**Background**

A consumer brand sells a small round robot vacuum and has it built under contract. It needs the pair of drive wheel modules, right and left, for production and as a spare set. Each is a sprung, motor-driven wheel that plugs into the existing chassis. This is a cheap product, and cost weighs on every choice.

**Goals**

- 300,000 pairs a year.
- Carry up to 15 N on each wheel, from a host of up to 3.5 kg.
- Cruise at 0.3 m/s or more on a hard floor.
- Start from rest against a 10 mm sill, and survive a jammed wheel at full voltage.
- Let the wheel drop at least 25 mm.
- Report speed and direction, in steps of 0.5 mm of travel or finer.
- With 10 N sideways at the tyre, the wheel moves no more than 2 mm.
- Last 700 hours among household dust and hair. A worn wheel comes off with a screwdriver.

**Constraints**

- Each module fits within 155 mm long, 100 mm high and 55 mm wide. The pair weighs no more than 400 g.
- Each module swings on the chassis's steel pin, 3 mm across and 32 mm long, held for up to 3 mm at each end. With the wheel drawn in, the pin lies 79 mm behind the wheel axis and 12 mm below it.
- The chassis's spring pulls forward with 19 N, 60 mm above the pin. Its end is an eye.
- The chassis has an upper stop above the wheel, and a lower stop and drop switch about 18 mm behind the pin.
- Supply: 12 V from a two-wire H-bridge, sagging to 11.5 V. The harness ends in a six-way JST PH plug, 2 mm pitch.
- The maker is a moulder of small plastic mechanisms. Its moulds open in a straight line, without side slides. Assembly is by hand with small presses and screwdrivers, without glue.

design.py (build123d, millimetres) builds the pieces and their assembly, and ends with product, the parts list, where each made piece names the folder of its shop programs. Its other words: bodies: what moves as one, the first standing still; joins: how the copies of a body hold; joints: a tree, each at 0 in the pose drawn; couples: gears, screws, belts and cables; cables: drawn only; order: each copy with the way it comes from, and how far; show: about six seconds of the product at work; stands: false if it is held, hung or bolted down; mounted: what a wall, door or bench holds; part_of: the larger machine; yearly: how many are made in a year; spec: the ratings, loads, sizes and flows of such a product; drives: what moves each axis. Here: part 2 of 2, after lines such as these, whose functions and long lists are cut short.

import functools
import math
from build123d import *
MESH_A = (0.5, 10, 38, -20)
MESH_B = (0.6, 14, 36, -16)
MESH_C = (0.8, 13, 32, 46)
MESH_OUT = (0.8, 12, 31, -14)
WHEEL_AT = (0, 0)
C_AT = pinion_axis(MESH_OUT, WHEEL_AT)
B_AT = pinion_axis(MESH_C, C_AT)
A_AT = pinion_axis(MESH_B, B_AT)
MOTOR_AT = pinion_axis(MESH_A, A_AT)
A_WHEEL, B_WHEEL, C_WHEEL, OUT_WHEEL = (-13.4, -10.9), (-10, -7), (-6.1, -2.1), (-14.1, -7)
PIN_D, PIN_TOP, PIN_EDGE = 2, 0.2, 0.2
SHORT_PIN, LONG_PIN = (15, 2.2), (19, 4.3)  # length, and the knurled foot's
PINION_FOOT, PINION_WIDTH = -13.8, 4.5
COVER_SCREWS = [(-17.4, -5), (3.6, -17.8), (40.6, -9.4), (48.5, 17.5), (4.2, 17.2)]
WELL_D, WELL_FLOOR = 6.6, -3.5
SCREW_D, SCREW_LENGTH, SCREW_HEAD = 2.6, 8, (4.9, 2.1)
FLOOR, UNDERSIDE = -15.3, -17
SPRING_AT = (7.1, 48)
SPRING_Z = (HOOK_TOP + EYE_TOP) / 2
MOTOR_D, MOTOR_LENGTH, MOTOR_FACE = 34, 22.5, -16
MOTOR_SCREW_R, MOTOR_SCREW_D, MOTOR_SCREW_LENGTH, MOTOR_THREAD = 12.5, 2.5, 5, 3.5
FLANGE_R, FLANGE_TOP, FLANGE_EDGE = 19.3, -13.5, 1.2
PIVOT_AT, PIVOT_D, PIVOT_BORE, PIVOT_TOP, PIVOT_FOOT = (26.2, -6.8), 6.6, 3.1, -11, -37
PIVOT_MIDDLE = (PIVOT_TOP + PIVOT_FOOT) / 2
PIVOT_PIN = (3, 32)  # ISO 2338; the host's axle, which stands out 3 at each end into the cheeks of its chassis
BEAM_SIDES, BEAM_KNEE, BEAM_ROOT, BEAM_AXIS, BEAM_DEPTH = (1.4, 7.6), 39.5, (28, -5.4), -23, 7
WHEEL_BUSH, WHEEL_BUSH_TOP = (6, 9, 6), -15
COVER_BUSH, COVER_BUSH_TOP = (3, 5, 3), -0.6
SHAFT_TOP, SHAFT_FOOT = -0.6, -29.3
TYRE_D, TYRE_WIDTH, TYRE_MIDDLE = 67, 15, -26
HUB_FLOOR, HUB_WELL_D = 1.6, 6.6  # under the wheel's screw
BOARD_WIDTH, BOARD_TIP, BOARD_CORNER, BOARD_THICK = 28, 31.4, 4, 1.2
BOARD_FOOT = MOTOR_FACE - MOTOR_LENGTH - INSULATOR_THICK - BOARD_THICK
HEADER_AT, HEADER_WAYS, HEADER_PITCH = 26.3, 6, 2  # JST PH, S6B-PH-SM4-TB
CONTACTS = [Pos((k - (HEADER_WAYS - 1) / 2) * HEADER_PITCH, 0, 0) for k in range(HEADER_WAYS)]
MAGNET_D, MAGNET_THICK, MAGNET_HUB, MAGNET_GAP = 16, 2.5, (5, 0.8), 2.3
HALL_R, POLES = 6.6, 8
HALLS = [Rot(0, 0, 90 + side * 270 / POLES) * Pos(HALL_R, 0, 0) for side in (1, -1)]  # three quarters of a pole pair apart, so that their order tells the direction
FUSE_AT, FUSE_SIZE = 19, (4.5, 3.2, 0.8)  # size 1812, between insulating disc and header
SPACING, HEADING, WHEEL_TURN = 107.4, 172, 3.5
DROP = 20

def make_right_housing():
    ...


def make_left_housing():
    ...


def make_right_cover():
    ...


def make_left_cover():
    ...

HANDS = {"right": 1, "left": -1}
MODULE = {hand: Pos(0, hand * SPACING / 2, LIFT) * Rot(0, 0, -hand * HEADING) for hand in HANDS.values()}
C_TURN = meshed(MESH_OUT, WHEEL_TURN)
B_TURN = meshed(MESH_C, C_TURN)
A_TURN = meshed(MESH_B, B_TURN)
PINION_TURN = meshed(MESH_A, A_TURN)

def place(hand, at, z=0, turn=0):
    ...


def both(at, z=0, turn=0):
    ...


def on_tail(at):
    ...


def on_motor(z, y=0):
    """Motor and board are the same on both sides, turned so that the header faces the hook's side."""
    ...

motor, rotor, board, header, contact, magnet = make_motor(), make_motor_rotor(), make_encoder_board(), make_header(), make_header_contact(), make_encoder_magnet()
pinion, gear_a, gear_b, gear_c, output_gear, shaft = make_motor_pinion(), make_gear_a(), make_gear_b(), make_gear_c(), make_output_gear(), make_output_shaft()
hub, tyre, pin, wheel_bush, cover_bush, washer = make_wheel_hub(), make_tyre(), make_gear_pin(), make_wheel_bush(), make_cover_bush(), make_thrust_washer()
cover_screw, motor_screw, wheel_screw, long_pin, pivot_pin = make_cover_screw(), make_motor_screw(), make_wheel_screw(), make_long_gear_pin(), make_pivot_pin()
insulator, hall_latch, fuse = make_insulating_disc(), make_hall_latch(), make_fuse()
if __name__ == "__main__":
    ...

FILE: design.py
    assembly = Compound(children=[
        MODULE[1] * make_right_housing(),  # Right housing-1
        MODULE[-1] * make_left_housing(),  # Left housing-1
        MODULE[1] * make_right_cover(),  # Right cover-1
        MODULE[-1] * make_left_cover(),  # Left cover-1
        *[place(hand, at, WELL_FLOOR) * cover_screw for hand in HANDS.values() for at in COVER_SCREWS],  # Cover screw
        *[at * motor for at in on_motor(MOTOR_FACE)],  # Motor
        *[at * rotor for at in on_motor(MOTOR_FACE)],  # Motor rotor
        *[at * Pos(0, side * MOTOR_SCREW_R, 0) * motor_screw for at in on_motor(FLANGE_TOP) for side in (1, -1)],  # Motor screw
        *[at * insulator for at in on_motor(BOARD_FOOT + BOARD_THICK)],  # Insulating disc
        *[at * board for at in on_motor(BOARD_FOOT)],  # Encoder board
        *[at * header for at in on_motor(BOARD_FOOT + BOARD_THICK, HEADER_AT)],  # Header
        *[at * way * contact for at in on_motor(BOARD_FOOT + BOARD_THICK, HEADER_AT) for way in CONTACTS],  # Header contact
        *[at * way * hall_latch for at in on_motor(BOARD_FOOT) for way in HALLS],  # Hall latch
        *[at * fuse for at in on_motor(BOARD_FOOT + BOARD_THICK, FUSE_AT)],  # Fuse
        *[at * magnet for at in on_motor(BOARD_FOOT - MAGNET_GAP)],  # Encoder magnet
        *[at * pinion for at in both(MOTOR_AT, PINION_FOOT, PINION_TURN)],  # Motor pinion
        *[at * gear_a for at in both(A_AT, 0, A_TURN)],  # Gear A
        *[at * gear_b for at in both(B_AT, 0, B_TURN)],  # Gear B
        *[at * gear_c for at in both(C_AT, 0, C_TURN)],  # Gear C
        *[place(hand, at, PIN_TOP - SHORT_PIN[0]) * pin for hand in HANDS.values() for at in (A_AT, B_AT)],  # Gear pin
        *[at * long_pin for at in both(C_AT, PIN_TOP - LONG_PIN[0])],  # Long gear pin
        *[at * output_gear for at in both(WHEEL_AT, 0, WHEEL_TURN)],  # Output gear
        *[at * shaft for at in both(WHEEL_AT, 0, WHEEL_TURN)],  # Output shaft
        *[at * washer for at in both(WHEEL_AT, WHEEL_BUSH_TOP)],  # Thrust washer
        *[at * wheel_bush for at in both(WHEEL_AT, WHEEL_BUSH_TOP - WHEEL_BUSH[2])],  # Wheel bush
        *[at * cover_bush for at in both(WHEEL_AT, COVER_BUSH_TOP - COVER_BUSH[2])],  # Cover bush
        *[at * hub for at in both(WHEEL_AT, TYRE_MIDDLE, WHEEL_TURN)],  # Wheel hub
        *[at * tyre for at in both(WHEEL_AT, TYRE_MIDDLE, WHEEL_TURN)],  # Tyre
        *[at * Rot(180, 0, 0) * wheel_screw for at in both(WHEEL_AT, SHAFT_FOOT - HUB_FLOOR)],  # Wheel screw
        *[at * pivot_pin for at in both(on_tail(PIVOT_AT), PIVOT_MIDDLE - PIVOT_PIN[1] / 2)],  # Pivot pin
    ])


# ---------------------------------------------------------------- product

def point(hand, at, z):
    return list(place(hand, at, z).position)


def up(hand, way=1):
    return list(Plane(MODULE[hand]).z_dir * way)


def copies(name, n, each):
    """The copies of a piece that belong to module n."""
    return [f"{name}-{(n - 1) * each + k + 1}" for k in range(each)]


bodies, joins, joints, couples, drives, order = {"host": ["Pivot pin-1", "Pivot pin-2"]}, [], [], [], [], []
for n, (side, hand) in enumerate(HANDS.items(), 1):
    housing, cover, arm = f"{side.title()} housing-1", f"{side.title()} cover-1", f"{side} arm"
    pins, contacts = copies("Gear pin", n, 2) + [f"Long gear pin-{n}"], copies("Header contact", n, HEADER_WAYS)
    cover_screws, motor_screws = copies("Cover screw", n, len(COVER_SCREWS)), copies("Motor screw", n, 2)
    halls = copies("Hall latch", n, len(HALLS))
    one = lambda *names: [f"{name}-{n}" for name in names]
    bodies[arm] = [housing, cover, *pins, *contacts, *cover_screws, *motor_screws, *halls, *one("Motor", "Insulating disc", "Encoder board", "Header", "Fuse", "Wheel bush", "Cover bush")]
    joints.append({"name": f"{side} drop", "type": "hinge", "on": "host", "moves": arm, "at": point(hand, on_tail(PIVOT_AT), BEAM_AXIS),
                   "axis": up(hand, hand), "range": [0, DROP], "holds_by": "load"})
    for name, at, z, members in (("wheel", WHEEL_AT, UNDERSIDE, one("Output shaft", "Output gear", "Thrust washer", "Wheel hub", "Wheel screw", "Tyre")),
                                 ("gear C", C_AT, C_WHEEL[0], one("Gear C")), ("gear B", B_AT, B_WHEEL[1], one("Gear B")), ("gear A", A_AT, A_WHEEL[1], one("Gear A")),
                                 ("rotor", MOTOR_AT, MOTOR_FACE, one("Motor rotor", "Motor pinion", "Encoder magnet"))):
        bodies[f"{side} {name}"] = members
        joints.append({"name": f"{side} {name}", "type": "hinge", "on": arm, "moves": f"{side} {name}", "at": point(hand, at, z), "axis": up(hand, hand)})
    for follows, drive, mesh, pair in (("gear C", "wheel", MESH_OUT, ("Gear C", "Output gear")), ("gear B", "gear C", MESH_C, ("Gear B", "Gear C")),
                                       ("gear A", "gear B", MESH_B, ("Gear A", "Gear B")), ("rotor", "gear A", MESH_A, ("Motor pinion", "Gear A"))):
        couples.append({"follows": f"{side} {follows}", "drive": f"{side} {drive}", "ratio": -mesh[2] / mesh[1], "between": one(*pair)})
    # 4.6 mN m rated, 21 mN m at stall and 6,500 rpm unloaded, through 62:1 at 70%
    drives.append({"joint": f"{side} wheel", "by": one("Motor", "Motor rotor"), "rated": 0.2, "peak": 0.9, "speed": 620, "brake": False})
    # Pins grip by their knurls and bushes by the ribs of their seats; all five are shut in as well
    joins += [[part, housing, "press"] for part in pins + one("Wheel bush")] + [[f"Cover bush-{n}", cover, "press"]]
    joins += [[*one(part, "Motor rotor"), "press"] for part in ("Motor pinion", "Encoder magnet")]
    joins += [[part, f"Encoder board-{n}", "solder"] for part in contacts + halls + one("Motor", "Fuse")]
    above = lambda parts, travel=25: {"put": parts, "from": up(hand), "travel": travel}
    below = lambda parts, travel=25: {"put": parts, "from": up(hand, -1), "travel": travel}
    # Teeth and pins are greased before the lid goes on; the last step is done in the host, whose pin goes through cheeks and boss
    order += [
        {"group": f"{side} board", "steps": [{"put": one("Encoder board")}, above(one("Header", "Fuse") + contacts), below(halls)]},
        {"group": f"{side} motor", "steps": [{"put": one("Motor", "Motor rotor")}, above(one("Motor pinion")), below(one("Insulating disc")),
                                             below([f"@{side} board"]), below(one("Encoder magnet"))]},
        {"group": f"{side} output", "steps": [{"put": one("Output shaft")}, above(one("Output gear"))]},
        {"group": f"{side} lid", "steps": [{"put": [cover]}, below(one("Cover bush"))]},
        {"group": f"{side} tyred wheel", "steps": [{"put": one("Wheel hub")}, below(one("Tyre"))]},
        above([housing], 60), above(pins + one("Wheel bush")), below([f"@{side} motor"], 40), above(motor_screws), above(one("Thrust washer")),
        above([f"@{side} output"], 40), above(one("Gear A")), above(one("Gear B")), above(one("Gear C")), above([f"@{side} lid"]), above(cover_screws),
        below([f"@{side} tyred wheel"]), below(one("Wheel screw")), below(one("Pivot pin"), 40)]

MOTOR = f"brushed DC motor, 520 type, can {MOTOR_D} x {MOTOR_LENGTH}, 12 V 3.5 W, 6500 rpm, 1.2 A at stall, 2 mm double shaft, knurled in front"
HEADER = "JST PH header S6B-PH-SM4-TB, 6 ways, 2 A"
LOCKED_SCREW = {"bought": f"cross recess pan head screw M{MOTOR_SCREW_D}x{MOTOR_SCREW_LENGTH} with captive washer and locking patch", "material": "steel", "finish": "zinc steel", "grams": 0.5,
                "threads": [{"male": True, "d": MOTOR_SCREW_D, "pitch": 0.45, "from": [0, 0, 0], "to": [0, 0, -MOTOR_SCREW_LENGTH]}]}
product = {
    "name": "Robot vacuum drive wheel modules, right and left",
    "yearly": 300000,
    "part_of": "robot vacuum cleaner",
    "pieces": {
        "Right housing": {"folder": "right_housing", "material": "acetal (POM)", "finish": "#222224 plastic"},
        "Left housing": {"folder": "left_housing", "material": "acetal (POM)", "finish": "#222224 plastic"},
        "Right cover": {"folder": "right_cover", "material": "acetal (POM)", "finish": "#28282a plastic"},
        "Left cover": {"folder": "left_cover", "material": "acetal (POM)", "finish": "#28282a plastic"},
        "Motor pinion": {"folder": "motor_pinion", "material": "brass C360", "finish": "brass"},
        "Gear A": {"folder": "gear_a", "material": "acetal (POM)", "finish": "white plastic"},
        "Gear B": {"folder": "gear_b", "material": "PA6-GF30", "finish": "#ece8dc plastic"},
        "Gear C": {"folder": "gear_c", "material": "acetal (POM)", "finish": "white plastic"},
        "Output gear": {"folder": "output_gear", "material": "PA6-GF30", "finish": "#ece8dc plastic"},
        "Gear pin": {"folder": "gear_pin", "material": "bearing steel 100Cr6", "finish": "steel"},
        "Long gear pin": {"folder": "long_gear_pin", "material": "bearing steel 100Cr6", "finish": "steel"},
        "Output shaft": {"folder": "output_shaft", "material": "cold-heading steel C10C", "finish": "steel"},
        "Wheel hub": {"folder": "wheel_hub", "material": "acetal (POM)", "finish": "#222224 plastic"},
        "Tyre": {"folder": "tyre", "material": "rubber NR", "finish": "black rubber"},
        "Encoder board": {"folder": "encoder_board", "material": "FR4", "finish": "#18244e plastic"},
        "Insulating disc": {"folder": "insulating_disc", "material": "card", "finish": "#3c4640 plastic"},  # fish paper
        "Motor": {"bought": MOTOR, "material": "steel", "finish": "zinc steel", "grams": 48,
                  "threads": [{"male": False, "d": MOTOR_SCREW_D, "pitch": 0.45, "from": [0, y, 0], "to": [0, y, -MOTOR_THREAD]} for y in (MOTOR_SCREW_R, -MOTOR_SCREW_R)]},
        "Motor rotor": {"bought": MOTOR, "material": "steel", "finish": "steel", "grams": 16},
        "Encoder magnet": {"bought": f"encoder magnet disc, bonded ferrite on a brass hub, {POLES} poles, 16 x 2.5, press fit for a 2 mm shaft", "material": "ferrite", "finish": "#3a3436 plastic", "grams": 1.8},
        "Header": {"bought": HEADER, "material": "PA6", "finish": "white plastic", "grams": 0.4},
        "Header contact": {"bought": HEADER, "material": "brass C260", "finish": "tin", "grams": 0.03},
        "Hall latch": {"bought": "Hall latch, SOT-23, 12 V supply, open drain", "material": "FR4", "finish": "#1c1c1e plastic", "grams": 0.01},
        "Fuse": {"bought": "resettable PTC fuse, size 1812, holds 0.3 A, trips at 0.6 A, 30 V, up to 3 ohms", "material": "FR4", "finish": "#2c5a34 plastic", "grams": 0.05},
        "Pivot pin": {"bought": f"ISO2338 {PIVOT_PIN[0]}x{PIVOT_PIN[1]}", "finish": "blackened steel"},
        "Wheel bush": {"bought": "oiled sintered bronze bush ISO 2795 6x9x6", "material": "sintered bronze", "finish": "bronze", "grams": 1.4},
        "Cover bush": {"bought": "oiled sintered bronze bush ISO 2795 3x5x3", "material": "sintered bronze", "finish": "bronze", "grams": 0.25},
        "Thrust washer": {"bought": "NYLON M6"},
        "Cover screw": {"bought": f"TAPPING {SCREW_D}x{SCREW_LENGTH}", "finish": "nickel"},
        "Motor screw": LOCKED_SCREW,
        "Wheel screw": LOCKED_SCREW,
    },
    "bodies": bodies,
    "joins": joins,
    "joints": joints,
    "couples": couples,
    "drives": drives,
    # Each module ends at its header; battery, H-bridge, drop switch and harness belong to the host.
    # Motor rail: 12 V, 1.2 A at stall, from the host's H-bridge by header pins 1 and 6, the board's tracks and its fuse to the motor tabs.
    # Sensor rail: 12 V, 10 mA, from the host's battery by pins 3 and 4 to the two Hall latches, whose open-drain outputs leave by pins 2 and 5.
    "cables": [],
    "order": order,
    "show": [{"move": {"right drop": DROP, "left drop": DROP}, "seconds": 1},
             {"move": {"right drop": 5, "left drop": 5}, "seconds": 0.7},
             {"move": {"right wheel": 540, "left wheel": 540}, "seconds": 2, "steady": True},
             {"move": {"right wheel": 720, "left wheel": 360}, "seconds": 1},
             {"move": {"right wheel": 1080, "left wheel": 720, "right drop": 0, "left drop": 0}, "seconds": 1.5}],
    "stands": False,
    "mounted": ["Pivot pin-1", "Pivot pin-2"],
    "spec": {"grams": 320,  # an estimate, 160 g a module
             "volts": 12,
             # The host's weight on each wheel, the spring that carries it, and the motor's stall torque
             "loads": [{"on": f"Wheel hub-{n}", "newtons": 15, "way": [0, -hand, 0]} for n, hand in enumerate(HANDS.values(), 1)]
                      + [{"on": f"{side.title()} housing-1", "newtons": 19, "way": list(-Plane(MODULE[hand]).x_dir), "at": point(hand, SPRING_AT, SPRING_Z)} for side, hand in HANDS.items()]
                      + [{"joint": f"{side} wheel", "newton_metres": 0.9} for side in HANDS]},
}
